We supply drive modules to builders of automated guided vehicles, who fit them under their own chassis. They need a steering drive wheel for 3 t: one unit that carries, drives, steers and brakes.

1. Carry 3,000 kg on one wheel. Rolling diameter is 300 mm, to match the vehicles' idle wheels.
2. Run at 30 m/min or more. Pull 4 kN for an hour at a time, with short peaks of 1,430 N m at the wheel.
3. Steer at standstill under full load, at least 120° each way and at 90°/s or more, with peaks of 900 N m. A hard limit must end the travel if the controls fail.
4. With power off, hold the vehicle against 7 kN.
5. Height from mounting face to floor: 430 mm at most. Everything turns inside a radius of 290 mm and, the wheel apart, stays 45 mm off the floor. Nothing stands past the mounting face. Mass: 140 kg at most.
6. The chassis has a machined pad, 312 mm across. It has sixteen holes for M10 screws on a 285 mm circle, driven from the vehicle's side, and an 8 mm dowel on the same circle, midway between two holes.
7. Supply is 48 V, for motors rated 3.75 kW in all, and 24 V for auxiliaries. Motor controllers stay in the vehicle. There is one plug to the vehicle, and the vehicle's cable must not twist.
8. IP54, for dusty and occasionally wet factory floors.
9. A worn wheel must come out with the steering bearing still bolted to the chassis.
10. 200 units a year.

The maker has a general engineering works with cutting, forming, welding, machining, gear cutting, grinding and painting, and regular suppliers of castings, forgings, mouldings, heat treatment, motors and standard parts.

# The design

### What 3 t on one wheel asks for

The wheel load is 3,000 × 9.81 = 29.4 kN. A pull of 4 kN at 150 mm radius is 600 N m, and the 1,430 N m peak is 9.5 kN at the floor. Holding 7 kN takes 1,050 N m. At 30 m/min the wheel turns at 32 rpm.

Steering at standstill scrubs the tread. With friction of 0.6 over a 66 mm flat, the torque is about 0.6 × 29,400 × 0.066 / 4 = 290 N m. That takes the contact as a line across the tread; its extent in the rolling direction adds to the torque. The brief's 900 N m peak sizes the teeth and the stop.

### Staying under 430 mm and inside a 290 mm circle

| Choice | Alternative | Why it loses | Taken |
|---|---|---|---|
| Drive motor | Upright above the wheel | 430 − 300 leaves 130 mm; the motor is 168 mm long | Lying in line with the wheel |
| Reduction | Gearless hub motor | At 19 kPa air-gap shear, 600 N m needs 0.0158 m³ of rotor: 408 mm long at 222 mm across, and 124 kg if solid | Gears in and beside the wheel |
| Brake | Behind the motor | The motor ends 259 mm from the steering axis; 55 mm more makes 314 mm | On the far side, by a shaft through the wheel |
| Steering pinion | Inside the ring | Its gearbox would stand where the wheel is | Outside, walking round a fixed toothed ring |
| Cables across the steering joint | Slip ring | Brushes for 160 A peaks and encoder signals, for a joint that never needs a full turn | Harness wound as a clock spring |

Counted from the mounting face, the plate ends at 60 mm, the wheel axis lies at 238 mm and the floor at 388 mm.

### Forty to one in two short stages

A 3 kW motor at 1,500 rpm gives 19.1 N m. The pull needs at least 600 / 19.1 = 31:1, and the speed allows at most 1,500 / 32 = 47:1. One planetary stage of 40:1 with an 18-tooth sun would need a 702-tooth ring, so there are two stages:

- First: 18-tooth sun, 126-tooth fixed ring, module 1.25, 8:1.
- Second: 18-tooth sun, 90-tooth ring turning with the wheel, planets on fixed pins, module 2, 5:1.

Rated torque is 19.1 × 40 × 0.94 = 720 N m, or 4.8 kN of pull. At peak, each second planet's mesh carries 1,430 / 0.09 / 3 = 5.3 kN, and its pin twice that. The needle bearings should last about 20,000 h at rated torque, an estimate still to be tested.

The brake gives 32 N m on the input shaft, so 32 × 40 = 1,280 N m at the wheel.

### Carrying the load round the gears

The axle is in two halves. Three posts on the brake-side half pass between the second planets and bolt to the other half. The hub runs on two 140 × 190 × 24 bearings centred 43 mm and 24 mm either side of the tread's middle. The nearer takes 29.4 × 43 / 67 = 18.9 kN of its 72 kN static rating.

Their outer rings turn under the load and would creep in a loose seat. The hub and cover therefore hold them tightly, and the cover itself is pressed into the hub.

The fork's cradles open toward the floor, and their closed ends carry the load. The brake cheek holds the axle half directly. The motor cheek holds the drum of the first ring gear, which therefore serves as a journal too: 14.4 kN over 228 × 9 mm is 7.0 N/mm². Six M8 screws hold the torque: 1,430 / 0.123 = 11.6 kN, against 6 × 25 × 0.12 = 18 kN of friction.

The motor cheek is weakest between its 52 mm cable window and the flange's pocket. If the full-thickness strip there, 21.5 × 25 mm, took all 14.4 kN at its middle, it would see 14,400 × 52 / 4 / 1,926 = 97 N/mm², which S355 carries.

Left round, the 264 mm motor flange would clear the floor by 18 mm. A flat 85 mm from the axis raises that to 65 mm.

### Turning a loaded wheel on the spot

One row of 34 balls, 16 mm each, in a four-point race takes thrust, side load and tilt. Peak traction tilts the ring with 9.5 × 0.365 = 3.5 kN m. The worst ball then carries 29.4 / 34 + 4 × 3.5 / (34 × 0.245) = 2.5 kN axially.

A 750 W motor, a bought 35:1 gearbox and a 22:108 tooth pair give 172:1. That is 104°/s and 2.4 × 172 × 0.9 = 370 N m rated. Motor current of 48 A against 19 A rated gives 1,040 N m before losses and 940 N m after them. At 900 N m the pinion sees 900 / 0.162 = 5.6 kN, or 5.9 kN radially on the output shaft, which is rated for 6.5 kN.

The controller works to 140°. Switches trip at 142°, and a 12 mm pin meets the fixed striker at 148°. At 900 N m the pin bends with 6.3 kN × 4.5 mm, or 167 N/mm².

### Cables through the ring

The harness winds round a fixed socket in the ring's 176 mm bore, drops through a slot in the plate, and runs in a flat duct over the tread, 6 mm clear of it. It leaves through windows in the cheeks. Each of the harness's leads has its own screw-locked coupler, and the brake's is coded so that no encoder plug fits it.

### Materials and processes for 200 a year

This volume suits cut plate and turned stock, with no patterns or dies.

| Pieces | Material | Process and what it asks |
|---|---|---|
| Outer and inner ring | 42CrMo4 | Rolled rings, turned; outer hobbed; races hardened and ground |
| Plate, cheeks, saddles | S355 | Plasma or flame cut; the fork is welded before its seats are milled |
| Striker | S355 | Laser cut, drilled |
| Duct, clamp, socket bracket, shim | DC01 | Laser cut; duct and clamp bent |
| Hub, cover, motor flange, brake mount, bearing spacer, filler plug, pinion washer | C45 | Turned, drilled |
| Tread | Cast polyurethane rubber | Cast on the hub, turned true |
| Axle halves | 42CrMo4 | Turned, milled; seal lands ground |
| Both ring gears | 42CrMo4 | Turned, teeth shaped, nitrided by a supplier |
| Carrier, pinion | 42CrMo4 | Turned, broached; pinion hobbed and hardened |
| Suns, input shaft, planets | 16MnCr5 | Hobbed, carburised, ground; flanks honed |
| Planet pins | 100Cr6 | Turned, hardened, ground |

Motors, steering gearbox, brake, all bearings but the slewing ring, seals, switches and connectors are bought.

### Building it, and taking the wheel out

1. Fit the switches, stop pin, harness and duct to the plate, then the fork and slewing ring.
2. Build the wheel unit from the hub outward: far bearing, ring gear, brake-side axle with planets, cover, motor-side axle with the carrier, input shaft, motor flange.
3. Gauge the fork, pick a 1 to 3 mm shim, and lower the unit into the cradles, with the module upside down.
4. Add the brake mount, brake, drive motor and steering drive. Set zero with a gauge pin.

For service, the leads are unplugged, the brake and its mount come off, and six M8 screws free the wheel unit. The slewing ring stays on the chassis.

### Against the brief

1. Diameter: met, 300 mm. Load: the wheel bearings and motor cheek carry 3,000 kg by calculation; the tread's pressure and heating and the race's static capacity must be worked out before release. The lives of slewing ring and tread are to be tested.
2. Speed: met, 35 m/min. Pull: met, 4.8 kN. Peak: not shown; twice the rated current gives 2 × 720 = 1,440 N m at best, under 1% over the need. The motor's maker must confirm its peak torque, or the motor or its current must grow. The motor has a one-hour rating; run without pause it gives less, and a thermistor guards it.
3. Steering: met, 140° and 104°/s; the scrub torque under full load is to be tested. The 900 N m peak is in doubt: 940 N m is only 4% over, on an assumed efficiency, so the torque at 48 A must be measured, or a stronger steering motor chosen. The stop holds it as a steady push; a full-speed impact is to be tested.
4. Holding: met, 1,280 / 0.15 = 8.5 kN. The steering has no brake, so without power only friction holds its angle.
5. Height: met, 388 mm. Swing radius: met, 262 mm. Floor clearance: met, 65 mm at the housing and about 54 mm at the motor leads' loop. Nothing passes the mounting face: met. Mass: about 125 kg from the parts' volumes, to be weighed.
6. Chassis interface: met; 312 mm face, sixteen M10 threads on 285 mm, and an 8 mm dowel hole midway between two.
7. Supply, single plug and untwisted vehicle cable: met; 3 + 0.75 = 3.75 kW, through one socket fixed to the chassis side. The harness's bending life is to be tested.
8. IP54: to be tested, with the socket mated and the encoder's setting plug capped. That cap isn't in the model yet.
9. Wheel removal: met. The tread is bonded, so the hub must go back for recasting, and each fork needs its own shim.
10. 200 a year: suited by process; nitriding and honing of gear flanks depend on outside suppliers.

design.py (build123d, millimetres) builds the pieces and their assembly, and ends with product, the parts list, where each made piece names the folder of its shop programs. Its other words: bodies: what moves as one, the first standing still; joins: how the copies of a body hold; joints: a tree, each at 0 in the pose drawn; stops: copies that meet at the end of a range; couples: gears, screws, belts and cables; cables: drawn only; order: each copy with the way it comes from, and how far; show: about six seconds of the product at work; stands: false if it is held, hung or bolted down; mounted: what a wall, door or bench holds; part_of: the larger machine; carries: the load of its use; yearly: how many are made in a year; spec: the ratings, loads, sizes and flows of such a product; drives: what moves each axis; tools: tool points with their payload; unit: two parts of one bought reducer or screw; tolerances: datums, sizes and fits that matter, by piece. Part 1 of 4:

FILE: design.py
"""Horizontal AGV steering drive wheel for 3 t, standing upside down on its slewing ring."""

import math
from collections import namedtuple

from build123d import *


Gear = namedtuple("Gear", "module teeth backlash")
Bearing = namedtuple("Bearing", "bore outside width")
Groove = namedtuple("Groove", "d width start")
Key = namedtuple("Key", "width length shaft_depth hub_depth")
Circlip = namedtuple("Circlip", "groove slot thickness lug back hole gap")
Lane = namedtuple("Lane", "side d level offset riser y z")
Coupler = namedtuple("Coupler", "d thread cable")
Servo = namedtuple("Servo", "frame spigot spigot_height pcd flange stator gap stack_start stack bearing rear_bearing")

# Metric screws: ISO 261 pitch, ISO 273 clearance, ISO 4762 head and socket
PITCH = {3: 0.5, 5: 0.8, 6: 1, 8: 1.25, 10: 1.5}
TAP_DRILL = {3: 2.5, 5: 4.2, 6: 5, 8: 6.8, 10: 8.5}
CLEARANCE = {3: 3.4, 5: 5.5, 6: 6.6, 8: 9, 10: 11}
COUNTERBORE = {5: 9.5, 6: 11, 8: 14, 10: 18}
HEAD = {3: 5.5, 5: 8.5, 6: 10, 8: 13, 10: 16}
SOCKET = {3: 2.5, 5: 4, 6: 5, 8: 6, 10: 8}
SUNK_SOCKET = {3: 2, 6: 4, 8: 5, 10: 6}
SUNK_HEAD = 2.24  # ISO 10642 head, in diameters
FINE_PITCH = 1
WASHER = 1.6  # ISO 7089 M6
SLIP, WIDE_SLIP = 0.04, 0.1  # a shaft is this much under its hole
PRESS, TIGHT, K5 = 0.04, 0.03, 0.012  # interferences
EDGE, LEAD_IN = 0.5, 1
DOWEL = 8
DOWEL_SLOT_W = DOWEL + SLIP
O_CORD, O_GROOVE_W, O_GROOVE_DEPTH = 1.5, 2, 1.2  # O-rings are squeezed by a fifth
PRESSURE_ANGLE = 20

# Slewing ring
RING = Gear(3, 108, 0.1)
RING_H, RING_TEETH_Z, RING_COLLAR = 37, 11, 312
RING_PCD, RING_HOLES, RING_THREAD = 285, 16, 15  # vehicle face: tapped M10, bolted from the vehicle's side
RING_DOWEL_ANGLE, RING_DOWEL_DEPTH = 135, 11  # the vehicle's dowel clocks the ring
ZERO_ANGLE = 270  # a gauge pin through the plate finds straight ahead in this hole of the ring
RACE_D, RACE_Z, RACE_GAP = 245, 23, 1
BALL, BALLS, RACE_R, BALL_PLAY = 16, 34, 8.3, 0.02  # four-point contact
INNER_BORE, INNER_Z, INNER_H = 176, 9, 37
INNER_PCD, INNER_BOLTS, INNER_SINK = 202, 12, 8  # the bolts end 3 under the cheeks' feet
FILL_ANGLE, FILL_D, PLUG_L, PLUG_PIN, PLUG_PIN_R, PLUG_RELIEF = 0, 18, 29, 6, 101, 0.5  # where traction loads the race least
NIPPLE_R, NIPPLE_ANGLE, GREASE_WAY, GREASE_PORT = 110, 339, 4, 3  # from the top of the plate down to the race
SEAL_FOOT, SEAL_LIP, SEAL_T, SEAL_STANDOFF, SEAL_SQUEEZE = 3, 6, 2.5, 2, 0.4
UPPER_SEAL_GROOVE = Groove(RACE_D - 2 * (RACE_GAP + SEAL_FOOT), SEAL_T, RING_H + SEAL_STANDOFF - INNER_Z)
LOWER_SEAL_GROOVE = Groove(RACE_D + 2 * (RACE_GAP + SEAL_FOOT), SEAL_T, INNER_Z - SEAL_STANDOFF - SEAL_T)

# Steering limits. The controller works to 140 degrees each way. A pin in the plate meets either end of a striker on the ring,
# and on each side of the pin a switch runs onto the striker first and stays on it.
STEER_TRIP, STEER_STOP = 142, 148  # braking from full speed takes 5.2 degrees
STOP_R, STOP_ANGLE, STOP_PIN, STOP_PIN_L, STOP_PIN_DEPTH = 143, 200, 12, 20, 13  # in a blind hole, and 1 clear of the ring, so it can't work out
STRIKER_W, STRIKER_T, STRIKER_SEAT, STRIKER_HALF = 22, 6, 12.1, 31  # half its arc, in degrees; each end has a seat for the pin
STRIKER_SCREWS, STRIKER_DOWELS, STRIKER_THREAD, STRIKER_DOWEL_L = (-16, 16), (-6, 6), 8, 16
SWITCH_D, SWITCH_L, SWITCH_GAP = 8, 40, 1  # M8 x 1 inductive switches, set by their thread and locked by a nut
SWITCH_Z, SWITCH_LEAD = RING_H + STRIKER_T + SWITCH_GAP, STEER_STOP - STEER_TRIP + 2

# Plate
PLATE_T, PLATE_TOP, REGISTER_DEPTH, REGISTER_BORE = 15, 60, 1, 154
POCKET_DEPTH = 6  # inside the register, for the harness clamp
PLATE_Z = PLATE_TOP - PLATE_T
PLATE_R, PLATE_CENTRE, PLATE_BLEND = 182, (15, 0), 40
LOBE_AT, LOBE_R, LOBE_BORE = (160, -114), 49, 38
TAB = [(-30, -176), (-174, -186), (-200, -168), (-200, -96), (-190, -82), (-30, -82)]
ACCESS_D = 18
CABLE_SLOT, CABLE_SLOT_X, CABLE_SLOT_R = (50, 46), 47, 8

# Fork
FORK_X, FORK_GAP, FORK_L, FORK_H, CHEEK_T, CHEEK_CORNER = 2.5, 125, 300, 230, 25, 3
BRAKE_CHEEK_X, MOTOR_CHEEK_X = FORK_X - FORK_GAP / 2, FORK_X + FORK_GAP / 2  # inner faces
AXLE_H = 178
AXLE_Z = PLATE_TOP + AXLE_H
WINDOW_W, WINDOW_H = 52, 24
SADDLE_T, SADDLE_H, SADDLE_R, SADDLE_LOW = 50, 36, 80, 15
NOTCH_W, NOTCH_DEPTH, NOTCH_R = 45, 28, 12
FOOT_SCREWS, FOOT_DEPTH, FOOT_SINK = (-136, -112, 112, 136), 24, 0.2
FOOT_DOWEL, FOOT_DOWEL_DEPTH, FOOT_DOWEL_L = 45, 14, 24
STUB_POCKET, SHAFT_SLOT, PILOT_HOLE = 15, 24, 42
FLANGE_POCKET, FLANGE_PLAY = 15, 0.5
SHIM_T = 2  # gauged on each welded fork and picked from 1 to 3, so that the wheel unit seats on both cheeks unstrained

# Cable duct, harness clamp and socket bracket
SHEET, BEND_R = 2, 2
DUCT_W, DUCT_H, DUCT_L, DUCT_FOOT, DUCT_FOOT_L = 50, 22, 140, 20, 108
BRACKET_SCREW, CLAMP_FOOT, CLAMP_TAB, CLAMP_WINDOW = (44, 34), (100, 92), (26, 46), 6
TIE_W, TIE_T = 4.8, 1.3
BRACKET_T, ARM_W, ARM_POCKET, ARM_DEPTH, ARM_SCREW_R, ARM_ANGLES = 3, 19, 20, 3.5, 137, (0, 90, 180, 270)  # let into the ring's vehicle face
SOCKET_D, SOCKET_H, SOCKET_MOUTH, SOCKET_MOUTH_DEPTH, SOCKET_PCD, SOCKET_THREAD = 50, 43, 35, 22, 44, 9
SOCKET_SIGNALS = 26
ENTRY_T, ENTRY_SQUEEZE = 12, 1  # rubber blocks in the cheeks' windows grip the cables

# The harness crosses the steering joint as a clock spring in the inner ring's bore: a laced ribbon winds twice round the fixed socket,
# and is tied to the plate's clamp. Its 690 mm go from 1.5 to 2.55 turns, which is over 170 degrees each way.
RIBBON_T, RIBBON_Z, RIBBON_H, RISER_X = 9, 5.5, 39.5, 60
OUTLET_ANGLE, SPIRAL_STEP, CABLE_BEND, LEAD_BEND = 60, 45, 3, 30  # the harness bends round three diameters
SPIRAL = ((SOCKET_D + RIBBON_T) / 2, 30, 31, 32.5, 34.5, 37, 39.5, 41.5, 43.5, 46, 51, 66, 79, 83, 83, 83, 83)  # its radius, step by step clockwise
# A cable's side, diameter, level and offset in the ribbon, y where it rises through the plate, and y and z in its cheek's window
BLUE_LANE, RED_LANE, YELLOW_LANE, DRIVE_ENCODER_LANE = MOTOR_LANES = (
    Lane(1, 7, 31, 0, 6, 6, 73), Lane(1, 7, 24, 0, -2, -2, 73), Lane(1, 7, 17, 0, -10, -10, 73), Lane(1, 4.5, 36.75, 2.25, 13, 13, 73))
STEER_LANE, STEER_ENCODER_LANE, BRAKE_LANE, *SWITCH_LANES = BRAKE_LANES = (
    Lane(-1, 8, 9.5, 0, -18, -6, 69), Lane(-1, 4.5, 36.75, -2.25, 13, 9, 69), Lane(-1, 4.5, 41.25, -2.25, 18, 17, 69),
    Lane(-1, 3, 43.5, 2.25, 21, -14, 77), Lane(-1, 3, 40.5, 2.25, 17.5, -19, 77))

# Every lead has its own keyed, screw-locked coupler, which lies on the plate beside a cheek
PHASE_COUPLER, POWER_COUPLER, SIGNAL_COUPLER, SWITCH_COUPLER = Coupler(16, 12, 7), Coupler(20, 16, 9), Coupler(15, 12, 6), Coupler(10, SWITCH_D, 3)
COUPLER_Y, COUPLER_SOCKET_L, COUPLER_PLUG_L, COUPLER_THREAD = 38, 28, 30, 6
PHASE_XS, POWER_X, SIGNAL_XS, BRAKE_COUPLER_X = (127, 145, 163), -142, (109, -122), -104  # blue, red, yellow; steering motor; drive and steering encoders; brake

# Wheel. Stations run along its axis from the middle of the tread.
WHEEL_D, WHEEL_W, TREAD_FLAT, TREAD_SIDE, TREAD_SHOULDER = 300, 110, 66, 250, (280, 46)
HUB_D, HUB_FACE, HUB_FLAT, HUB_BORE, HUB_SHOULDER = 252, 230, 86, 222, 176
HUB_X = -WHEEL_W / 2
MAIN = Bearing(140, 190, 24)  # 61928-2RS, with C3 clearance for its tight seat
MAIN_SEAT_BAND = (-0.03, 0.016)  # ISO 286 N7, about the seat as drawn
HUB_PCD, HUB_SCREWS, HUB_THREAD, COVER_SINK = 206, 12, 19, 6.5
HUB_DOWEL_R, HUB_DOWEL_L, HUB_DOWEL_IN, HUB_DOWEL_DEPTH, HUB_O_RING = 104, 30, 14, 16, 193
HUB_SLOT_L, HUB_SLOT_DEPTH = 8.5, 18  # the ring gear takes one of the hub's dowels in a reamed hole, and the other in a radial slot
SPACER_W = 4.7  # keeps the outer main bearing on its seat, 0.3 clear of the cheek
STUB_SEAL, STUB_CONE = Bearing(160, 180, 10), (153, 6)  # shuts the gear case behind that bearing; ISO 6194 lead-in of 30 degrees

# Second stage, 5 : 1 with the ring turning
SUN_2, PLANET_2, RING_2 = Gear(2, 18, 0.1), Gear(2, 36, 0.08), Gear(2, 90, 0.08)
RING_2_X, RING_2_W, PLANET_2_W = -20, 32, 29.7
JOINT_X = RING_2_X + RING_2_W  # where the axle halves meet
NEEDLES_2, THRUST_2 = Bearing(25, 32, 26), Bearing(25, 42, 1)  # HK2526, AS2542: 20000 h at rated torque, static safety 3.7 at peak
CUP_WALL = 1
PIN_2_HOLE, PIN_2_STUB, PIN_2_AXLE, PIN_2_PLAY = 20, 16, 13, 0.1
PIN_2_RACE, PIN_2_END = NEEDLES_2.bore - 0.01, PIN_2_HOLE - SLIP
PLANET_ANGLES, POST_ANGLES = (60, 180, 300), (0, 120, 240)
SUN_2_BORE, SPLINE_D, SPLINE_BORE, SUN_2_END = 20, 38, 33, 59

# First stage, 8 : 1 with the ring fixed
SUN_1, PLANET_1, RING_1 = Gear(1.25, 18, 0.08), Gear(1.25, 54, 0.08), Gear(1.25, 126, 0.08)
RING_1_X, RING_1_W, PLANET_1_W = 61, 16, 13.8
NEEDLES_1, THRUST_1 = Bearing(12, 18, 12), Bearing(12, 26, 1)  # HK1212, AS1226
PIN_1_HOLE, PIN_1_HEAD, PIN_1_HEAD_H, PIN_1_NOSE = 13, 17, 2, 3  # pressed in from behind up to its head; a circlip keeps the planet on
CARRIER_D, CARRIER_T, CARRIER_X, CARRIER_SHOULDER = 112, 10, 23, 56
CARRIER_BEARING, CARRIER_BEARING_X = Bearing(50, 72, 12), 30  # 61910, open, with C4 clearance, since the pressed-in sun swells its seat

# Axle halves and hub cover
STUB_X = BRAKE_CHEEK_X - STUB_POCKET
STUB_SHOULDER, STUB_BORE, STUB_ROOM, PLANET_ROOM = 148, 34, 68, 80
AXLE_BOLT_R, AXLE_BOLT_SINK, AXLE_THREAD = 57, 11, 19
AXLE_BORE, AXLE_ROOM, AXLE_ROOM_X, AXLE_FLANGE, AXLE_FLANGE_X = 66, 128, 47.5, 214, 52
PORT_D, PORT_R, PORT_BESIDE_POST = 14, 55, 23  # six ports make one sump of both stages
HUB_SEAL, COVER_END, SEAL_STOP, RING_RELIEF = Bearing(150, 170, 12), 50, 162, 175
AXLE_CONE, LIP_SQUEEZE = (147, 4), 0.2  # a lead-in of 20 degrees for that seal

# Gear housing and motor flange
DRUM_D, FLAT = 228, 85
FLANGE_X, FLANGE_T, FLANGE_D = RING_1_X + RING_1_W, 14, 264
FLANGE_ROOM, FLANGE_ROOM_DEPTH = 124, 5
CASE_SCREW_R, CASE_SCREW_ANGLES, CASE_SINK = 98, range(45, 316, 30), 8.5
CASE_DOWEL_ANGLES, CASE_DOWEL_L, CASE_DOWEL_DEPTH = (90, 270), 30, 8
CASE_SLOT_L = 10  # ring gear and flange take one dowel in a reamed hole, and the other between the flanks of a radial slot
FLANGE_SCREW_R, FLANGE_SCREW_ANGLES = 123, (95, 130, 165, 195, 230, 265)
CASE_O_RING, MOTOR_O_RING = 162, 116
MOTOR_THREAD, MOTOR_THREAD_DRILLED = 10, 12  # blind, since they lie inside the case's O-ring
FILLER_R, FILLER_WASHER = 73, Bearing(10, 13.5, 1)  # DIN 908 M10 x 1 plugs
FILLER_ANGLES = (270, 0, 180)  # filler at the level of the axis; drain and breather, lowest and highest in service

# Brake and its mount
MOUNT_BOSS, MOUNT_BOSS_L, MOUNT_D, MOUNT_T, MOUNT_PILOT_L = 112, 9, 150, 9, 8
MOUNT_SEAT_D, MOUNT_SEAT_DEPTH, MOUNT_SEAT_TOLERANCE = 114, 1, 0.05  # faced after welding, and sized from the stub axle's seat, so that the plate's thickness doesn't set the pilot's play
MOUNT_FACE_X = BRAKE_CHEEK_X - CHEEK_T
MOUNT_SEAT_X = MOUNT_FACE_X + MOUNT_SEAT_DEPTH
BRAKE_X = MOUNT_SEAT_X - MOUNT_BOSS_L - MOUNT_T
MOUNT_SCREW_R, MOUNT_SINK, MOUNT_THREAD, MOUNT_BORE, MOUNT_RELIEF = 45, 11, 19, 26, 32
PILOT_PLAY, PILOT_O_RING, PILOT_LAND = 0.2, 37.5, 3
BRAKE_BODY, BRAKE_L, BRAKE_PCD, BRAKE_SINK = 148, 54.9, 132, 8.5  # 32 N m spring brake, three M6
BRAKE_RING, BRAKE_RING_L, BRAKE_FLANGE = 153, 25, 8
BRAKE_BORE, BRAKE_HUB, BRAKE_HUB_L, BRAKE_DISC, BRAKE_DISC_T, BRAKE_CAP, BRAKE_CAP_T = 15, 36, 24, 112, 7, 47, 7

# Input shaft
BRAKE_HUB_X = BRAKE_X - 1
SHAFT_D, SHAFT_X, SHAFT_END = 19, BRAKE_HUB_X - BRAKE_HUB_L - 4, 112
SHAFT_BEARING, SHAFT_SEAL = Bearing(17, 40, 12), Bearing(17, 30, 7)  # 6203
SHAFT_BEARING_X, SHAFT_SEAT = STUB_X + MOUNT_PILOT_L, SHAFT_BEARING.bore + K5
SEAL_TRACK, SHAFT_CONE = SHAFT_SEAL.bore - 0.05, 3  # the bearing passes over the track untouched; DIN 3760 lead-in of 18 degrees
MOTOR_KEY, MOTOR_KEY_X = Key(6, 25, 3.5, 2.8), 97  # DIN 6885 A
BRAKE_KEY, BRAKE_KEY_X = Key(5, 20, 3, 2.3), BRAKE_HUB_X - BRAKE_HUB_L / 2
CLIP_12 = Circlip(11.5, 1.1, 1, 3.3, 1.8, 1.7, 3)  # DIN 471
CLIP_15, CLIP_17 = Circlip(14.3, 1.1, 1, 3.6, 2.2, 1.7, 3.3), Circlip(16.2, 1.1, 1, 3.8, 2.3, 1.7, 3.3)  # DIN 471
CLIP_50, CLIP_72 = Circlip(47, 2.15, 2, 6.9, 5.1, 2.5, 6.3), Circlip(75, 2.65, 2.5, 7.8, 6.4, 3, 9.6)  # DIN 471, DIN 472

# Drive motor: 130 frame, 110 spigot, four M8 on 145
DRIVE = Servo(130, 110, 5, 145, 12, 118, 82, 29.5, 94, Bearing(30, 62, 16), 129)  # tooth-wound, 19 kPa in the air gap at 19.1 N m
DRIVE_X = FLANGE_X + FLANGE_T
DRIVE_FINS_END, DRIVE_L, DRIVE_NOTCH, DRIVE_NOSE = 136, 147, 43, 11
FIN_PITCH, FIN_GROOVES, FIN_GROOVE, FIN_DEPTH = 5.4, 15, 3.2, 2.6
DRIVE_CAP, DRIVE_CAP_L, DRIVE_CAP_SCREW, DRIVE_CAP_SINK, SEAM = 76, 21, 30, 6, 0.5
GLAND_AT, GLAND_PITCH, GLAND_L, CAP_GLAND_AT = 128, 18, 10, 157

# Steering motor: 80 frame, 70 spigot, four M6 on 90, 19 shaft
STEER = Servo(80, 70, 3, 90, 8, 68, 40, 22, 34, Bearing(20, 42, 12), 64)
STEER_BODY_END, STEER_SHIELD_END, STEER_L, STEER_NOTCH = 72, 78, 96, 25.5
STEER_GROOVES, STEER_SHAFT, STEER_SHAFT_L = (10.5, 14, 17.5), 19, 32
STEER_CAP_SCREW, STEER_CAP_SINK, STEER_OUTLET = (-21.5, -34), 4, (-19, 28)

# Steering gearbox: 90 frame, 80 spigot, four M6 on 100, splined 22 shaft
BOX, BOX_ROUND, BOX_PCD, BOX_SPIGOT, BOX_SPIGOT_L, BOX_FLANGE, BOX_CORNER = 90, 100, 100, 80, 10, 6.5, 9
BOX_RING_Z, BOX_ADAPTER_Z, BOX_NECK_Z, BOX_SQUARE_Z, BOX_H, BOX_NECK = 45, 81, 93, 109, 133, 79
BOX_SCREW_R, BOX_SCREW_ANGLE = 43.5, 57
CLAMP_X, CLAMP_Z, CLAMP_HUB, CLAMP_SEAT, PLUG_HEAD, PLUG_SHANK = -16.5, 120, 48, 8, 17, 12
BOX_STAGES, BOX_GEAR_BORE, BOX_BEARING = (7, 5), 76, Bearing(30, 62, 16)
OUTPUT_BEARING, OUTPUT_BEARING_ZS = Bearing(30, 55, 17), (-7, 18)  # 32006, back to back: 11 kN of 44 at peak torque
BOX_SHOULDER, BOX_SHAFT_L = 13, 46.5
BOX_SPLINE, BOX_SPLINE_TOOTH, BOX_SPLINE_ANGLE = Gear(1.25, 16, 0.04), 2.32, 30  # DIN 5480 22 x 1.25 x 16: 40 MPa on the flanks at peak torque
BOX_SPLINE_TIP, BOX_SPLINE_ROOT, PINION_BORE, PINION_SPLINE_ROOT = 21.75, 19.25, 19.5, 22.1

# Pinion
PINION = Gear(3, 22, 0.1)
PINION_Z, PINION_W, PINION_HUB, PINION_ANGLE = 9, 30, 40, 221.5
PINION_L = PLATE_TOP - BOX_SHOULDER - PINION_Z
END_WASHER, END_WASHER_T, END_RECESS, END_RECESS_DEPTH = 34, 6, 36, 4

# Plug on the steering encoder's spur lead
SPUR_AT, SPUR_TILT, SPUR_HOOD, SPUR_NOSE = (-199, -35, 175), 15, (26, 18, 28), (22, 16, 25)


def pitch_radius(gear):
    return gear.module * gear.teeth / 2


def tip_diameter(gear, internal=False):
    return gear.module * (gear.teeth + (-2 if internal else 2))


def polar(radius, angles):
    return [(radius * math.cos(math.radians(a)), radius * math.sin(math.radians(a))) for a in angles]


def around(diameter, count):
    """An even bolt circle whose holes straddle the x axis."""
    return polar(diameter / 2, [(k + 0.5) * 360 / count for k in range(count)])


def four(x, y):
    return [(x, y), (-x, y), (-x, -y), (x, -y)]


def level(points, z):
    return Locations(*[(x, y, z) for x, y in points])


def from_below(points, z=0):
    return Locations(*[Location((x, y, z), (180, 0, 0)) for x, y in points])


ORBIT_1, ORBIT_2 = pitch_radius(SUN_1) + pitch_radius(PLANET_1), pitch_radius(SUN_2) + pitch_radius(PLANET_2)
PINION_AT = polar(pitch_radius(RING) + pitch_radius(PINION), [PINION_ANGLE])[0]
SWITCH_AT, STOP_AT = polar(STOP_R, [STOP_ANGLE - SWITCH_LEAD, STOP_ANGLE + SWITCH_LEAD]), polar(STOP_R, [STOP_ANGLE])
STRIKER_ANGLE, NIPPLE_AT = STOP_ANGLE - 180, polar(NIPPLE_R, [NIPPLE_ANGLE])
STRIKER_SCREWS_AT, STRIKER_DOWELS_AT = (polar(STOP_R, [STRIKER_ANGLE + a for a in angles]) for angles in (STRIKER_SCREWS, STRIKER_DOWELS))
ZERO_AT, RING_DOWEL_AT = polar(RING_PCD / 2, [ZERO_ANGLE]), polar(RING_PCD / 2, [RING_DOWEL_ANGLE])
ARM_SCREWS_AT, SOCKET_SCREWS_AT = polar(ARM_SCREW_R, ARM_ANGLES), around(SOCKET_PCD, 4)
HUB_DOWELS_AT = polar(HUB_DOWEL_R, (0, 180))
CHEEK_MIDDLES = (BRAKE_CHEEK_X - CHEEK_T / 2, MOTOR_CHEEK_X + CHEEK_T / 2)
FOOT_SCREWS_AT = [(x, y) for x in CHEEK_MIDDLES for y in FOOT_SCREWS]
FOOT_DOWELS_AT = [(CHEEK_MIDDLES[0], -FOOT_DOWEL), (CHEEK_MIDDLES[1], FOOT_DOWEL)]
BOX_SCREWS_AT = [(PINION_AT[0] + x, PINION_AT[1] + y) for x, y in around(BOX_PCD, 4)]
ACCESS_AT = polar(RING_PCD / 2, (ZERO_ANGLE - 180, ZERO_ANGLE))
CASE_SCREWS_AT, CASE_DOWELS_AT = polar(CASE_SCREW_R, CASE_SCREW_ANGLES), polar(CASE_SCREW_R, CASE_DOWEL_ANGLES)
FLANGE_SCREWS_AT, FILLER_AT = polar(FLANGE_SCREW_R, FLANGE_SCREW_ANGLES), polar(FILLER_R, FILLER_ANGLES)
PORTS_AT = polar(PORT_R, [post + way * PORT_BESIDE_POST for post in POST_ANGLES for way in (-1, 1)])
PINS_1_AT, PINS_2_AT = polar(ORBIT_1, PLANET_ANGLES), polar(ORBIT_2, PLANET_ANGLES)
AXLE_BOLTS_AT, MOUNT_SCREWS_AT = polar(AXLE_BOLT_R, POST_ANGLES), polar(MOUNT_SCREW_R, PLANET_ANGLES)
BRAKE_SCREWS_AT = polar(BRAKE_PCD / 2, POST_ANGLES)
UP = (Align.CENTER, Align.CENTER, Align.MIN)
DOWN = (Align.CENTER, Align.CENTER, Align.MAX)


# ---------------------------------------------------------------- features that several pieces share


def profile(origin, *corners):
    """The (radius, z) points of a turned section, from its corners (diameter, station, chamfer if any)."""
    sharp, points = [(c[0] / 2, c[1] - origin) for c in corners], []
    for k, (corner, p) in enumerate(zip(corners, sharp)):
        if len(corner) == 2:
            points.append(p)
            continue
        for q in (sharp[k - 1], sharp[(k + 1) % len(sharp)]):
            share = corner[2] / math.dist(p, q)
            points.append((p[0] + share * (q[0] - p[0]), p[1] + share * (q[1] - p[1])))
    return points


def ring_profile(bore, outside, width, edge=EDGE):
    return profile(0, (bore, 0, edge), (outside, 0, edge), (outside, width, edge), (bore, width, edge))


def section(points):
    with BuildSketch(Plane.XZ) as sketch:
        Polygon(*points, align=None)
    return sketch.sketch


def band(bore, outside, start, width):
    """The section of a plain ring."""
    return section(profile(0, (bore, start), (outside, start), (outside, start + width), (bore, start + width)))


def cut_o_groove(ring, start):
    """The groove in a face for an O-ring of that bore."""
    revolve(band(ring, ring + 2 * O_GROOVE_W, start, O_GROOVE_DEPTH), Axis.Z, mode=Mode.SUBTRACT)


def tapped(size, depth, drilled=None):
    """A blind thread, drilled three pitches deeper where there is room."""
    Cylinder(size / 2, depth, align=DOWN, mode=Mode.SUBTRACT)
    Cylinder(TAP_DRILL[size] / 2, drilled or depth + 3 * PITCH[size], align=DOWN, mode=Mode.SUBTRACT)


def counterbored(size, sink):
    CounterBoreHole(CLEARANCE[size] / 2, COUNTERBORE[size] / 2, sink)


def countersunk(size, below=0):
    CounterSinkHole(CLEARANCE[size] / 2, size * SUNK_HEAD / 2 + below, counter_sink_angle=90)


def spline_outline(root, tip, play=0):
    """The steering shaft's DIN 5480 spline, with straight flanks"""
    slope, points = math.tan(math.radians(BOX_SPLINE_ANGLE)), []
    for tooth in range(BOX_SPLINE.teeth):
        for diameter, side in ((root, -1), (tip, -1), (tip, 1), (root, 1)):
            half = (BOX_SPLINE_TOOTH + play) / 2 - (diameter / 2 - pitch_radius(BOX_SPLINE)) * slope
            points += polar(diameter / 2, [tooth * 360 / BOX_SPLINE.teeth + side * math.degrees(math.asin(2 * half / diameter))])
    return points


def gap_flank(gear, internal=False):
    """One involute flank of the tooth gap that lies on the x axis, from its inner end outward."""
    pitch, angle = pitch_radius(gear), math.radians(PRESSURE_ANGLE)
    base = pitch * math.cos(angle)
    inner = pitch - 1.25 * gear.module
    outer = pitch + 1.25 * gear.module
    start, points = max(inner, base), []
    for k in range(9):
        radius = start + (outer - start) * (k / 8) ** 1.5
        roll = math.acos(min(base / radius, 1))
        unwound = (math.tan(roll) - roll) - (math.tan(angle) - angle)
        half = math.pi / (2 * gear.teeth) + gear.backlash / (2 * pitch) + (-unwound if internal else unwound)
        points.append((radius * math.cos(half), radius * math.sin(half)))
    root = [(points[0][0] * inner / start, points[0][1] * inner / start)] if start > inner else []
    return root, points


def tooth_gaps(gear, z, internal=False):
    """All the gaps of a gear, which has a tooth on the x axis."""
    root, flank = gap_flank(gear, internal)
    with BuildSketch() as gap:
        with BuildLine():
            Spline(*flank)
            Polyline(flank[0], *root, ((root or flank)[0][0], 0))
            mirror(about=Plane.XZ)
            Line(flank[-1], (flank[-1][0], -flank[-1][1]))
        make_face()
    with BuildSketch(Plane.XY.offset(z)) as gaps:
        with PolarLocations(0, gear.teeth, start_angle=180 / gear.teeth):
            add(gap.sketch)
    return gaps.sketch


def race_arcs(side):
    """Centres of the two arcs of a gothic raceway, lower one first; side is 1 in the outer ring and -1 in the inner."""
    shift = (RACE_R - BALL / 2 - BALL_PLAY) / math.sqrt(2)
    return [(RACE_D / 2 - side * shift, shift), (RACE_D / 2 - side * shift, -shift)]


def raceway(side, z):
    lower, upper = race_arcs(side)
    with BuildSketch(Plane.XZ) as race:
        with Locations((lower[0], z + lower[1])):
            Circle(RACE_R)
        with Locations((upper[0], z + upper[1])):
            Circle(RACE_R, mode=Mode.INTERSECT)
    return race.sketch


def radial(angle, radius, z):
    """A plane on the bore of a ring, facing its axis."""
    (x, y), = polar(1, [angle])
    return Plane(origin=(x * radius, y * radius, z), x_dir=(0, 0, 1), z_dir=(-x, -y, 0))


def on_rim(angle, radius, z):
    """A plane on the rim of a disc, facing outward."""
    return radial(angle + 180, -radius, z)


def cut_flat():
    """The flat that keeps the gear housing clear of the floor."""
    with Locations((FLAT, 0)):
        Box(FLANGE_D, FLANGE_D, FLANGE_D, align=(Align.MIN, Align.CENTER, Align.CENTER), mode=Mode.SUBTRACT)


def cut_dowel_seats(dowels_at, slot_length, depth):
    """The hole locates the piece and the slot only clocks it, so the dowels' distance is free to scatter."""
    hole_at, (x, y) = dowels_at
    with BuildSketch() as seats:
        with Locations(hole_at):
            Circle(DOWEL / 2)
        with Locations((x, y)):
            SlotOverall(slot_length, DOWEL_SLOT_W, rotation=math.degrees(math.atan2(y, x)))
    extrude(seats.sketch, amount=depth, mode=Mode.SUBTRACT)


def edges_at(edges, *heights):
    """Those of the edges that lie level at one of the heights."""
    return [edge for edge in edges if any(abs((edge @ 0).Z - z) + abs((edge @ 0.5).Z - z) < 0.01 for z in heights)]


def cut_shaft_keyway(key, diameter, z):
    with BuildSketch(Plane.YZ.offset(diameter / 2 - key.shaft_depth)) as seat:
        with Locations((0, z)):
            SlotOverall(key.length, key.width, rotation=90)
    extrude(seat.sketch, amount=key.width, mode=Mode.SUBTRACT)


def cut_hub_keyway(key, bore, start, length):
    with Locations((0, 0, start)):
        Box(bore / 2 + key.hub_depth, key.width, length, align=(Align.MIN, Align.CENTER, Align.MIN), mode=Mode.SUBTRACT)


# ---------------------------------------------------------------- slewing ring

OUTER_BORE, INNER_D = RACE_D + 2 * RACE_GAP, RACE_D - 2 * RACE_GAP
OUTER_RING = profile(0, (OUTER_BORE, 0, EDGE), (RING_COLLAR, 0, LEAD_IN), (RING_COLLAR, RING_TEETH_Z), (tip_diameter(RING), RING_TEETH_Z, EDGE),
                     (tip_diameter(RING), RING_H, LEAD_IN), (OUTER_BORE, RING_H, EDGE))
INNER_RING = ring_profile(INNER_BORE, INNER_D - WIDE_SLIP, INNER_H)
FILLER_PLUG = profile(0, (0, 0), (FILL_D - SLIP, 0, EDGE), (FILL_D - SLIP, PLUG_L), (0, PLUG_L))
PLUG_START = INNER_BORE / 2 + 1


def make_outer_ring():
    with BuildPart() as ring:
        revolve(section(OUTER_RING), Axis.Z)
        revolve(raceway(1, RACE_Z), Axis.Z, mode=Mode.SUBTRACT)
        revolve(band(RACE_D, LOWER_SEAL_GROOVE.d, LOWER_SEAL_GROOVE.start, SEAL_T), Axis.Z, mode=Mode.SUBTRACT)
        with BuildSketch():
            with PolarLocations(0, len(ARM_ANGLES) // 2, angular_range=180):
                SlotCenterToCenter(2 * ARM_SCREW_R, ARM_POCKET)
        extrude(amount=ARM_DEPTH, mode=Mode.SUBTRACT)
        chamfer([edge for edge in edges_at(ring.edges(), 0) if edge.geom_type == GeomType.LINE or edge.radius < ARM_POCKET], EDGE)
        with from_below(ARM_SCREWS_AT, ARM_DEPTH):
            tapped(3, SOCKET_THREAD)
        with from_below(around(RING_PCD, RING_HOLES)):
            tapped(10, RING_THREAD)
        with level(STRIKER_SCREWS_AT, RING_H):
            tapped(6, STRIKER_THREAD)
        for places in (from_below(RING_DOWEL_AT), level(STRIKER_DOWELS_AT + ZERO_AT, RING_H)):
            with places:
                Cylinder(DOWEL / 2, RING_DOWEL_DEPTH, align=DOWN, mode=Mode.SUBTRACT)
        extrude(tooth_gaps(RING, RING_TEETH_Z), amount=RING_H, mode=Mode.SUBTRACT)
    return ring.part


def make_inner_ring():
    race_z = RACE_Z - INNER_Z
    with BuildPart() as ring:
        revolve(section(INNER_RING), Axis.Z)
        revolve(raceway(-1, race_z), Axis.Z, mode=Mode.SUBTRACT)
        revolve(band(UPPER_SEAL_GROOVE.d, RACE_D, UPPER_SEAL_GROOVE.start, SEAL_T), Axis.Z, mode=Mode.SUBTRACT)
        with from_below(around(INNER_PCD, INNER_BOLTS)):
            counterbored(10, INNER_SINK)
        with Locations(radial(FILL_ANGLE, INNER_BORE / 2 - 1, race_z)):
            Cylinder(FILL_D / 2, RACE_D / 2 - INNER_BORE / 2 + 1, align=DOWN, mode=Mode.SUBTRACT)
        with level(polar(PLUG_PIN_R, [FILL_ANGLE]), INNER_H):
            Hole(PLUG_PIN / 2)
        with level(NIPPLE_AT, INNER_H):
            Hole(GREASE_WAY / 2, INNER_H - race_z + GREASE_PORT)
        with Locations(on_rim(NIPPLE_ANGLE, RACE_D / 2, race_z)):
            Cylinder(GREASE_PORT / 2, RACE_D / 2 - NIPPLE_R, align=DOWN, mode=Mode.SUBTRACT)
    return ring.part


def make_filler_plug():
    """Closes the filling hole. Its piece of the raceway is relieved, so that it carries no load."""
    with BuildPart() as plug:
        revolve(section(FILLER_PLUG), Axis.Z)
        with Locations((0, 0, RACE_D / 2 - PLUG_RELIEF - PLUG_START)):
            Cylinder(BALL / 2, 2 * FILL_D, rotation=(90, 0, 0), mode=Mode.SUBTRACT)
        with Locations((0, 0, PLUG_PIN_R - PLUG_START)):
            Cylinder(PLUG_PIN / 2, 2 * FILL_D, rotation=(0, 90, 0), mode=Mode.SUBTRACT)
    return plug.part


def striker_outline():
    with BuildSketch() as outline:
        Circle(STOP_R + STRIKER_W / 2)
        Circle(STOP_R - STRIKER_W / 2, mode=Mode.SUBTRACT)
        Polygon((0, 0), *polar(2 * STOP_R, (-STRIKER_HALF, STRIKER_HALF)), align=None, mode=Mode.INTERSECT)
        with Locations(*polar(STOP_R, (STEER_STOP - 180, 180 - STEER_STOP))):
            Circle(STRIKER_SEAT / 2, mode=Mode.SUBTRACT)
    return outline.sketch


def make_striker():
    """Stop block and switch cam for both ends of the steering range."""
    with BuildPart() as striker:
        extrude(striker_outline(), amount=STRIKER_T)
        with level(polar(STOP_R, STRIKER_SCREWS), STRIKER_T):
            countersunk(6)
        with level(polar(STOP_R, STRIKER_DOWELS), STRIKER_T):
            Hole(DOWEL / 2)
    return striker.part


def make_ball():
    with BuildPart() as ball:
        Sphere(BALL / 2)
    return ball.part


def make_ball_spacer():
    step = 180 / BALLS
    (x, y), = polar(RACE_D / 2, [step])
    with BuildPart() as spacer:
        Cylinder(BALL / 2 - 1.5, 9.5, rotation=(90, 0, 0))
        with Locations((x - RACE_D / 2, y), (x - RACE_D / 2, -y)):
            Sphere(BALL / 2 + 0.1, mode=Mode.SUBTRACT)
    return spacer.part


def lip_seal(foot, way):
    """A slewing ring's seal: its foot is squeezed between a groove's flanks, and its lip presses on the other ring's face at z = 0."""
    low, high, tip = SEAL_STANDOFF - SEAL_SQUEEZE / 2, SEAL_STANDOFF + SEAL_T + SEAL_SQUEEZE / 2, SEAL_FOOT + SEAL_LIP
    shape = [(0, low), (SEAL_FOOT + 1, low), (tip - 1, -SEAL_SQUEEZE), (tip, -SEAL_SQUEEZE), (tip, 0.8), (SEAL_FOOT + 2, high), (0, high)]
    with BuildPart() as seal:
        revolve(section([(foot / 2 + way * r, way * z) for r, z in shape]), Axis.Z)
    return seal.part


def make_upper_ring_seal():
    return lip_seal(UPPER_SEAL_GROOVE.d, 1)


def make_lower_ring_seal():
    return lip_seal(LOWER_SEAL_GROOVE.d, -1)


# ---------------------------------------------------------------- plate and fork


def plate_outline():
    with BuildSketch() as outline:
        with Locations(PLATE_CENTRE):
            Circle(PLATE_R)
        with Locations(LOBE_AT):
            Circle(LOBE_R)
        fillet([v for v in outline.vertices() if abs(math.dist((v.X, v.Y), LOBE_AT) - LOBE_R) + abs(math.dist((v.X, v.Y), PLATE_CENTRE) - PLATE_R) < 0.01], PLATE_BLEND)
        Polygon(*TAB[::-1], align=None)
        fillet([v for v in outline.vertices() if v.X < 0 and abs(math.dist((v.X, v.Y), PLATE_CENTRE) - PLATE_R) < 0.01], PLATE_BLEND / 2)
    return outline.sketch


def make_plate():
    with BuildPart() as plate:
        extrude(plate_outline(), amount=PLATE_T)
        with BuildSketch():
            with Locations((CABLE_SLOT_X, 0)):
                RectangleRounded(*CABLE_SLOT, CABLE_SLOT_R)
        extrude(amount=PLATE_T, mode=Mode.SUBTRACT)
        Cylinder(REGISTER_BORE / 2, POCKET_DEPTH, align=UP, mode=Mode.SUBTRACT)
        chamfer([edge for edge in edges_at(plate.edges(), 0, POCKET_DEPTH, PLATE_T) if not edge.is_closed], EDGE)  # the rim and the cable slot
        revolve(band(REGISTER_BORE, INNER_D, 0, REGISTER_DEPTH), Axis.Z, mode=Mode.SUBTRACT)
        for points, diameter in (([PINION_AT], BOX_SPIGOT), ([LOBE_AT], LOBE_BORE), (ACCESS_AT, ACCESS_D)):
            with level(points, PLATE_T):
                CounterSinkHole(diameter / 2, diameter / 2 + LEAD_IN, counter_sink_angle=90)
            with from_below(points):
                CounterSinkHole(diameter / 2, diameter / 2 + EDGE, counter_sink_angle=90)
        for points, diameter in ((FOOT_DOWELS_AT, DOWEL), (around(INNER_PCD, INNER_BOLTS), 10), (BOX_SCREWS_AT + NIPPLE_AT, 6), (four(*BRACKET_SCREW), 5),
                                 (SWITCH_AT, SWITCH_D)):
            with level(points, PLATE_T):
                Hole(diameter / 2)
        with from_below(STOP_AT):
            Cylinder(STOP_PIN / 2, STOP_PIN_DEPTH, align=DOWN, mode=Mode.SUBTRACT)
        with from_below(FOOT_SCREWS_AT):
            countersunk(10, FOOT_SINK)
    return plate.part


def u_slot(width):
    """A cradle round the wheel's axis, open toward the cheek's free end."""
    with BuildSketch() as slot:
        with Locations((0, AXLE_H)):
            Circle(width / 2)
            Rectangle(width, FORK_H, align=(Align.CENTER, Align.MIN))
        with Locations((0, FORK_H)):  # the lead-in
            RegularPolygon(width / 2 + LEAD_IN, 4)
    return slot.sketch


def cheek_outline():
    with BuildSketch() as outline:
        Rectangle(FORK_L, FORK_H, align=(Align.CENTER, Align.MIN))
        fillet(outline.vertices().group_by(Axis.Y)[-1], CHEEK_CORNER)
        RectangleRounded(WINDOW_W, 2 * WINDOW_H, CHEEK_CORNER + 1, mode=Mode.SUBTRACT)
    return outline.sketch


def on_cheek(points):
    """Points round the wheel's axis, as a cheek's flat has them."""
    return [(-y, AXLE_H + x) for x, y in points]


def cheek(slot_width, pocket_width, pocket_depth, dowel_at, open_slot=False):
    """A cheek with its slot, its pocket on the face toward the drive motor, and the holes in its foot. The edges that a hand meets are broken."""
    floor = CHEEK_T - pocket_depth
    with BuildPart() as blank:
        extrude(cheek_outline(), amount=CHEEK_T)
        extrude(u_slot(slot_width), amount=CHEEK_T, mode=Mode.SUBTRACT)
        extrude(Plane.XY.offset(CHEEK_T) * u_slot(pocket_width), amount=-pocket_depth, mode=Mode.SUBTRACT)
        upper = [edge for edge in blank.edges() if edge.center().Y > WINDOW_H + EDGE]
        slot = [edge for edge in upper if abs((edge @ 0).X) + abs((edge @ 1).X) < slot_width + 2 * LEAD_IN]
        rim = [edge for edge in edges_at(upper, 0, CHEEK_T) if edge not in slot]
        chamfer(rim + (edges_at(slot, 0, floor) if open_slot else []), EDGE)
        with Locations(Plane.XZ):
            with Locations(*[(x, CHEEK_T / 2) for x in FOOT_SCREWS]):
                tapped(10, FOOT_DEPTH)
            with Locations((dowel_at, CHEEK_T / 2)):
                Cylinder(DOWEL / 2, FOOT_DOWEL_DEPTH, align=DOWN, mode=Mode.SUBTRACT)
    return blank.part


def make_motor_cheek():
    with BuildPart() as part:
        add(cheek(DRUM_D, FLANGE_D + 2 * FLANGE_PLAY, FLANGE_POCKET, FOOT_DOWEL, open_slot=True))
        with level(on_cheek(FLANGE_SCREWS_AT), CHEEK_T):
            Hole(8 / 2)
    return part.part


def make_brake_cheek():
    with BuildPart() as part:
        add(cheek(SHAFT_SLOT, MAIN.bore, STUB_POCKET, -FOOT_DOWEL))
        with Locations((0, AXLE_H)):
            Cylinder(MOUNT_SEAT_D / 2, MOUNT_SEAT_DEPTH, align=UP, mode=Mode.SUBTRACT)
        with level([(0, AXLE_H)], CHEEK_T):
            Hole(PILOT_HOLE / 2)
        with level(on_cheek(MOUNT_SCREWS_AT), CHEEK_T):
            Hole(CLEARANCE[10] / 2)
    return part.part


def saddle_outline():
    with BuildSketch() as outline:
        Rectangle(FORK_GAP, SADDLE_H, align=(Align.CENTER, Align.MIN))
        with Locations((0, SADDLE_LOW + SADDLE_R)):
            Circle(SADDLE_R, mode=Mode.SUBTRACT)
    return outline.sketch


def make_saddle():
    with BuildPart() as saddle:
        extrude(saddle_outline(), amount=SADDLE_T)
        with BuildSketch(Plane.XZ):  # the notch clears the hole for the gauge pin
            with Locations((0, SADDLE_T)):
                RectangleRounded(NOTCH_W, 2 * NOTCH_DEPTH, NOTCH_R)
        extrude(amount=-SADDLE_H, mode=Mode.SUBTRACT)
    return saddle.part


def shim_outline():
    with BuildSketch() as outline:
        Circle(FLANGE_D / 2)
        Circle(DRUM_D / 2 + FLANGE_PLAY, mode=Mode.SUBTRACT)
        Rectangle(FLANGE_D, FLANGE_D + 2, align=(Align.MIN, Align.CENTER), mode=Mode.SUBTRACT)
        with Locations(*FLANGE_SCREWS_AT):
            Circle(CLEARANCE[8] / 2, mode=Mode.SUBTRACT)
    return outline.sketch


def make_flange_shim():
    with BuildPart() as shim:
        extrude(shim_outline(), amount=SHIM_T)
    return shim.part


def folded(points, length):
    """Sheet bent along a middle line in the YZ plane."""
    with BuildPart() as sheet:
        with BuildSketch(Plane.YZ):
            with BuildLine():
                FilletPolyline(*points, radius=BEND_R + SHEET / 2)
            trace(line_width=SHEET)
        extrude(amount=length / 2, both=True)
    return sheet.part


def make_cable_duct():
    wall, top = (DUCT_W - SHEET) / 2, DUCT_H - SHEET / 2
    with BuildPart() as duct:
        add(folded([(-wall, 0), (-wall, top), (wall, top), (wall, SHEET / 2), (DUCT_W / 2 + DUCT_FOOT, SHEET / 2)], DUCT_L))
        with Locations(*[(side * (DUCT_FOOT_L + DUCT_L) / 2, 1, 0) for side in (-1, 1)]):  # the foot stops short of the cheeks
            Box(DUCT_L, DUCT_W, BEND_R + SHEET + 1, align=(Align.CENTER, Align.MIN, Align.MIN), mode=Mode.SUBTRACT)
        with level(four(*BRACKET_SCREW)[:2], SHEET):
            Hole(CLEARANCE[5] / 2, SHEET)
    return duct.part


CLAMP_TOP, TAB_X, TIE_Y = PLATE_Z + POCKET_DEPTH, RISER_X - RIBBON_T / 2, sum(CLAMP_TAB) / 2


def make_harness_clamp():
    """Lies under the plate. The ribbon is tied to its hanging tab, through a window at the tab's root."""
    drop, middle = CLAMP_TOP - RIBBON_Z, TAB_X - SHEET / 2
    with BuildPart() as clamp:
        Box(*CLAMP_FOOT, SHEET, align=DOWN)
        with BuildSketch(Plane.XZ.offset(-TIE_Y)):
            with BuildLine():
                FilletPolyline((0, -SHEET / 2), (middle, -SHEET / 2), (middle, -drop), radius=BEND_R + SHEET / 2)
            trace(line_width=SHEET)
        extrude(amount=(CLAMP_TAB[1] - CLAMP_TAB[0]) / 2, both=True)
        with Locations((CLAMP_FOOT[0] / 2, TIE_Y)):
            Box(RIBBON_T, CLAMP_WINDOW, drop - RIBBON_H, align=(Align.MIN, Align.CENTER, Align.MAX), mode=Mode.SUBTRACT)
        with Locations(*four(*BRACKET_SCREW)):
            Hole(CLEARANCE[5] / 2, SHEET)
    return clamp.part


def socket_bracket_outline():
    with BuildSketch() as outline:
        Circle(INNER_BORE / 2)
        with PolarLocations(0, len(ARM_ANGLES) // 2, angular_range=180):
            SlotCenterToCenter(2 * ARM_SCREW_R, ARM_W)
        Circle(SOCKET_MOUTH / 2, mode=Mode.SUBTRACT)
    return outline.sketch


def make_socket_bracket():
    """Holds the socket still on the steering axis, and floors the ribbon's room. The ring bolts stay open between its arms."""
    with BuildPart() as bracket:
        extrude(socket_bracket_outline(), amount=BRACKET_T)
        with from_below(ARM_SCREWS_AT + SOCKET_SCREWS_AT):
            countersunk(3)
    return bracket.part


# ---------------------------------------------------------------- wheel

MAIN_END, MAIN_SEAT = HUB_X + MAIN.width, MAIN.outside - TIGHT  # N7, since the outer rings turn under the load
COVER_D = HUB_BORE + PRESS  # the cover houses a main bearing and turns under the load, so it is pressed into the hub
LAND_X = JOINT_X + MAIN.width
HUB_SEAL_X, STUB_SEAL_X = COVER_END - HUB_SEAL.width, RING_2_X - STUB_SEAL.width
HUB = profile(HUB_X, (MAIN_SEAT, HUB_X, LEAD_IN), (HUB_FACE, HUB_X), (HUB_D, -HUB_FLAT / 2), (HUB_D, HUB_FLAT / 2), (HUB_FACE, -HUB_X),
              (HUB_BORE, -HUB_X, LEAD_IN), (HUB_BORE, RING_2_X), (STUB_SEAL.outside, RING_2_X, LEAD_IN), (STUB_SEAL.outside, STUB_SEAL_X),
              (HUB_SHOULDER, STUB_SEAL_X), (HUB_SHOULDER, MAIN_END), (MAIN_SEAT, MAIN_END))
WHEEL_RING_GEAR = ring_profile(tip_diameter(RING_2, True), HUB_BORE - WIDE_SLIP, RING_2_W, LEAD_IN)
HUB_COVER = profile(JOINT_X, (MAIN_SEAT, JOINT_X, LEAD_IN), (COVER_D, JOINT_X, LEAD_IN), (COVER_D, COVER_END, EDGE),
                    (HUB_SEAL.outside, COVER_END, LEAD_IN), (HUB_SEAL.outside, HUB_SEAL_X), (SEAL_STOP, HUB_SEAL_X), (SEAL_STOP, LAND_X + EDGE),
                    (RING_RELIEF, LAND_X + EDGE), (RING_RELIEF, LAND_X), (MAIN_SEAT, LAND_X))


def make_hub():
    with BuildPart() as hub:
        revolve(section(HUB), Axis.Z)
        with level(around(HUB_PCD, HUB_SCREWS), RING_2_X - HUB_X):
            tapped(6, HUB_THREAD)
        with level(HUB_DOWELS_AT, RING_2_X - HUB_X):
            Cylinder(DOWEL / 2, HUB_DOWEL_DEPTH, align=DOWN, mode=Mode.SUBTRACT)
    return hub.part

def make_tread():
    """Polyurethane, 95 Shore A, cast on the hub. The hub's sloping shoulders key it sideways."""
    half = WHEEL_W / 2
    with BuildPart() as tread:
        with BuildSketch(Plane.XZ):
            with BuildLine():
                Polyline((HUB_D / 2, 0), (HUB_D / 2, HUB_FLAT / 2), (HUB_FACE / 2, half), (TREAD_SIDE / 2, half))
                ThreePointArc((TREAD_SIDE / 2, half), (TREAD_SHOULDER[0] / 2, TREAD_SHOULDER[1]), (WHEEL_D / 2, TREAD_FLAT / 2))
                Line((WHEEL_D / 2, TREAD_FLAT / 2), (WHEEL_D / 2, 0))
                mirror(about=Plane.XZ)
            make_face()
        revolve(axis=Axis.Z)
    return tread.part


def make_wheel_ring_gear():
    with BuildPart() as gear:
        revolve(section(WHEEL_RING_GEAR), Axis.Z)
        for start in (0, RING_2_W - O_GROOVE_DEPTH):
            cut_o_groove(HUB_O_RING, start)
        with level(around(HUB_PCD, HUB_SCREWS), RING_2_W):
            Hole(CLEARANCE[6] / 2)
        cut_dowel_seats(HUB_DOWELS_AT, HUB_SLOT_L, HUB_SLOT_DEPTH)
        extrude(tooth_gaps(RING_2, 0, True), amount=RING_2_W, mode=Mode.SUBTRACT)
    return gear.part


def make_hub_cover():
    with BuildPart() as cover:
        revolve(section(HUB_COVER), Axis.Z)
        with level(around(HUB_PCD, HUB_SCREWS), COVER_END - JOINT_X):
            counterbored(6, COVER_SINK)
    return cover.part


# ---------------------------------------------------------------- axle and gear housing

SHAFT_BEARING_END = SHAFT_BEARING_X + SHAFT_BEARING.width
CARRIER_BEARING_END = CARRIER_BEARING_X + CARRIER_BEARING.width
STUB_AXLE = profile(STUB_X, (SHAFT_BEARING.outside, STUB_X, LEAD_IN), (MAIN.bore - WIDE_SLIP, STUB_X, LEAD_IN), (MAIN.bore - WIDE_SLIP, HUB_X - 1), (MAIN.bore, HUB_X),
                    (MAIN.bore, MAIN_END), (STUB_CONE[0], MAIN_END), (STUB_SEAL.bore, MAIN_END + STUB_CONE[1]), (STUB_SEAL.bore, RING_2_X), (STUB_SHOULDER, RING_2_X),
                    (STUB_SHOULDER, JOINT_X, EDGE), (STUB_ROOM, JOINT_X, EDGE), (STUB_ROOM, RING_2_X),
                    (STUB_BORE, RING_2_X, EDGE), (STUB_BORE, SHAFT_BEARING_END), (SHAFT_BEARING.outside, SHAFT_BEARING_END))
BEARING_SPACER = profile(0, (MAIN.bore + WIDE_SLIP, 0), (STUB_SHOULDER, 0), (STUB_SHOULDER, SPACER_W, EDGE), (MAIN.bore + WIDE_SLIP, SPACER_W, EDGE))
MOTOR_AXLE = profile(JOINT_X, (AXLE_BORE, JOINT_X, EDGE), (MAIN.bore, JOINT_X, LEAD_IN), (MAIN.bore, LAND_X), (AXLE_CONE[0], LAND_X), (HUB_SEAL.bore, LAND_X + AXLE_CONE[1]),
                     (HUB_SEAL.bore, AXLE_FLANGE_X), (AXLE_FLANGE, AXLE_FLANGE_X, EDGE), (AXLE_FLANGE, RING_1_X, EDGE), (AXLE_ROOM, RING_1_X, EDGE),
                     (AXLE_ROOM, AXLE_ROOM_X), (CARRIER_BEARING.outside, AXLE_ROOM_X, EDGE), (CARRIER_BEARING.outside, CARRIER_BEARING_X), (AXLE_BORE, CARRIER_BEARING_X))
AXLE_CLIP_GROOVE = Groove(CLIP_72.groove, CLIP_72.slot, CARRIER_BEARING_END - JOINT_X)
FIXED_RING_GEAR = profile(0, (tip_diameter(RING_1, True), 0), (DRUM_D - WIDE_SLIP, 0, EDGE), (DRUM_D - WIDE_SLIP, RING_1_W, EDGE), (tip_diameter(RING_1, True), RING_1_W))
MOTOR_FLANGE = profile(0, (FLANGE_ROOM, 0, EDGE), (FLANGE_D, 0, LEAD_IN), (FLANGE_D, FLANGE_T, LEAD_IN), (DRIVE.spigot, FLANGE_T, LEAD_IN),
                       (DRIVE.spigot, FLANGE_ROOM_DEPTH), (FLANGE_ROOM, FLANGE_ROOM_DEPTH))
MOUNT_SEAL_END, PILOT_END = BRAKE_X + SHAFT_SEAL.width + EDGE, SHAFT_BEARING_X - PILOT_PLAY
PILOT_GROOVE = Groove(SHAFT_BEARING.outside - 2 * O_GROOVE_DEPTH, O_GROOVE_W, STUB_X + PILOT_LAND - BRAKE_X)
BRAKE_MOUNT = profile(BRAKE_X, (SHAFT_SEAL.outside, BRAKE_X, EDGE), (MOUNT_D, BRAKE_X, EDGE), (MOUNT_D, BRAKE_X + MOUNT_T, LEAD_IN), (MOUNT_BOSS, BRAKE_X + MOUNT_T),
                      (MOUNT_BOSS, MOUNT_SEAT_X, EDGE), (SHAFT_BEARING.outside - SLIP, MOUNT_SEAT_X), (SHAFT_BEARING.outside - SLIP, PILOT_END, EDGE),
                      (MOUNT_RELIEF, PILOT_END), (MOUNT_RELIEF, STUB_X), (MOUNT_BORE, STUB_X), (MOUNT_BORE, MOUNT_SEAL_END), (SHAFT_SEAL.outside, MOUNT_SEAL_END))
PIN_HOLE_ROOM = 1.5  # a pin stops this far short of its hole's end


def make_stub_axle():
    """The axle half on the brake side. Its three posts reach between the second planets to the other half."""
    floor = RING_2_X - STUB_X
    with BuildPart() as axle:
        revolve(section(STUB_AXLE), Axis.Z)
        with level(PINS_2_AT, floor):
            Cylinder(PLANET_ROOM / 2, RING_2_W, align=UP, mode=Mode.SUBTRACT)
            Cylinder(PIN_2_HOLE / 2, PIN_2_STUB + PIN_HOLE_ROOM, align=DOWN, mode=Mode.SUBTRACT)
        with from_below(AXLE_BOLTS_AT):
            counterbored(10, AXLE_BOLT_SINK)
        with from_below(MOUNT_SCREWS_AT):
            tapped(10, MOUNT_THREAD)
    return axle.part


def make_bearing_spacer():
    with BuildPart() as spacer:
        revolve(section(BEARING_SPACER), Axis.Z)
    return spacer.part


def make_motor_axle():
    length = RING_1_X - JOINT_X
    with BuildPart() as axle:
        revolve(section(MOTOR_AXLE), Axis.Z)
        revolve(band(AXLE_BORE, AXLE_CLIP_GROOVE.d, AXLE_CLIP_GROOVE.start, AXLE_CLIP_GROOVE.width), Axis.Z, mode=Mode.SUBTRACT)
        cut_o_groove(CASE_O_RING, length - O_GROOVE_DEPTH)
        cut_flat()
        with from_below(PINS_2_AT):
            Cylinder(PIN_2_HOLE / 2, PIN_2_AXLE + PIN_HOLE_ROOM, align=DOWN, mode=Mode.SUBTRACT)
        with from_below(PORTS_AT):
            Hole(PORT_D / 2)
        with from_below(AXLE_BOLTS_AT):
            tapped(10, AXLE_THREAD)
        with level(CASE_SCREWS_AT, length):
            Hole(8 / 2)
        with level(CASE_DOWELS_AT, length):
            Hole(DOWEL / 2)
    return axle.part


def make_fixed_ring_gear():
    with BuildPart() as gear:
        revolve(section(FIXED_RING_GEAR), Axis.Z)
        cut_flat()
        with level(CASE_SCREWS_AT, RING_1_W):
            Hole(CLEARANCE[8] / 2)
        cut_dowel_seats(CASE_DOWELS_AT, CASE_SLOT_L, RING_1_W)
        extrude(tooth_gaps(RING_1, 0, True), amount=RING_1_W, mode=Mode.SUBTRACT)
    return gear.part


def make_motor_flange():
    with BuildPart() as flange:
        revolve(section(MOTOR_FLANGE), Axis.Z)
        cut_o_groove(CASE_O_RING, 0)
        cut_o_groove(MOTOR_O_RING, FLANGE_T - O_GROOVE_DEPTH)
        cut_flat()
        chamfer(edges_at(flange.edges().filter_by(Axis.Y), 0, FLANGE_T), EDGE)
        with level(CASE_SCREWS_AT, FLANGE_T):
            counterbored(8, CASE_SINK)
            Cone(COUNTERBORE[8] / 2, COUNTERBORE[8] / 2 + EDGE, EDGE, align=DOWN, mode=Mode.SUBTRACT)
        with level(around(DRIVE.pcd, 4), FLANGE_T):
            tapped(8, MOTOR_THREAD, MOTOR_THREAD_DRILLED)
        for points, diameter in ((FLANGE_SCREWS_AT, CLEARANCE[8]), (FILLER_AT, FILLER_WASHER.bore)):
            with level(points, FLANGE_T):
                Hole(diameter / 2)
        cut_dowel_seats(CASE_DOWELS_AT, CASE_SLOT_L, CASE_DOWEL_DEPTH)
    return flange.part


def make_brake_mount():
    with BuildPart() as mount:
        revolve(section(BRAKE_MOUNT), Axis.Z)
        revolve(band(PILOT_GROOVE.d, PILOT_HOLE, PILOT_GROOVE.start, PILOT_GROOVE.width), Axis.Z, mode=Mode.SUBTRACT)
        with from_below(MOUNT_SCREWS_AT):
            counterbored(10, MOUNT_SINK)
        with from_below(BRAKE_SCREWS_AT):
            Hole(6 / 2)
    return mount.part


# ---------------------------------------------------------------- gears and shafts

SUN_2_X, CARRIER_PLATE_X = RING_2_X + 1, RING_1_X - CARRIER_T
CARRIER_SEAT = CARRIER_BEARING.bore + K5
CARRIER = profile(CARRIER_X, (SPLINE_BORE, CARRIER_X, EDGE), (CARRIER_SEAT, CARRIER_X, EDGE), (CARRIER_SEAT, CARRIER_BEARING_END),
                  (CARRIER_SHOULDER, CARRIER_BEARING_END), (CARRIER_SHOULDER, CARRIER_PLATE_X), (CARRIER_D, CARRIER_PLATE_X, EDGE), (CARRIER_D, RING_1_X, EDGE),
                  (SPLINE_BORE, RING_1_X, EDGE))
CARRIER_CLIP_GROOVE = Groove(CLIP_50.groove, CLIP_50.slot, CARRIER_BEARING_X - CLIP_50.slot - CARRIER_X)
SPLINE = SUN_2._replace(backlash=0.02)  # the sun's own teeth, cut short, fitted on their tips
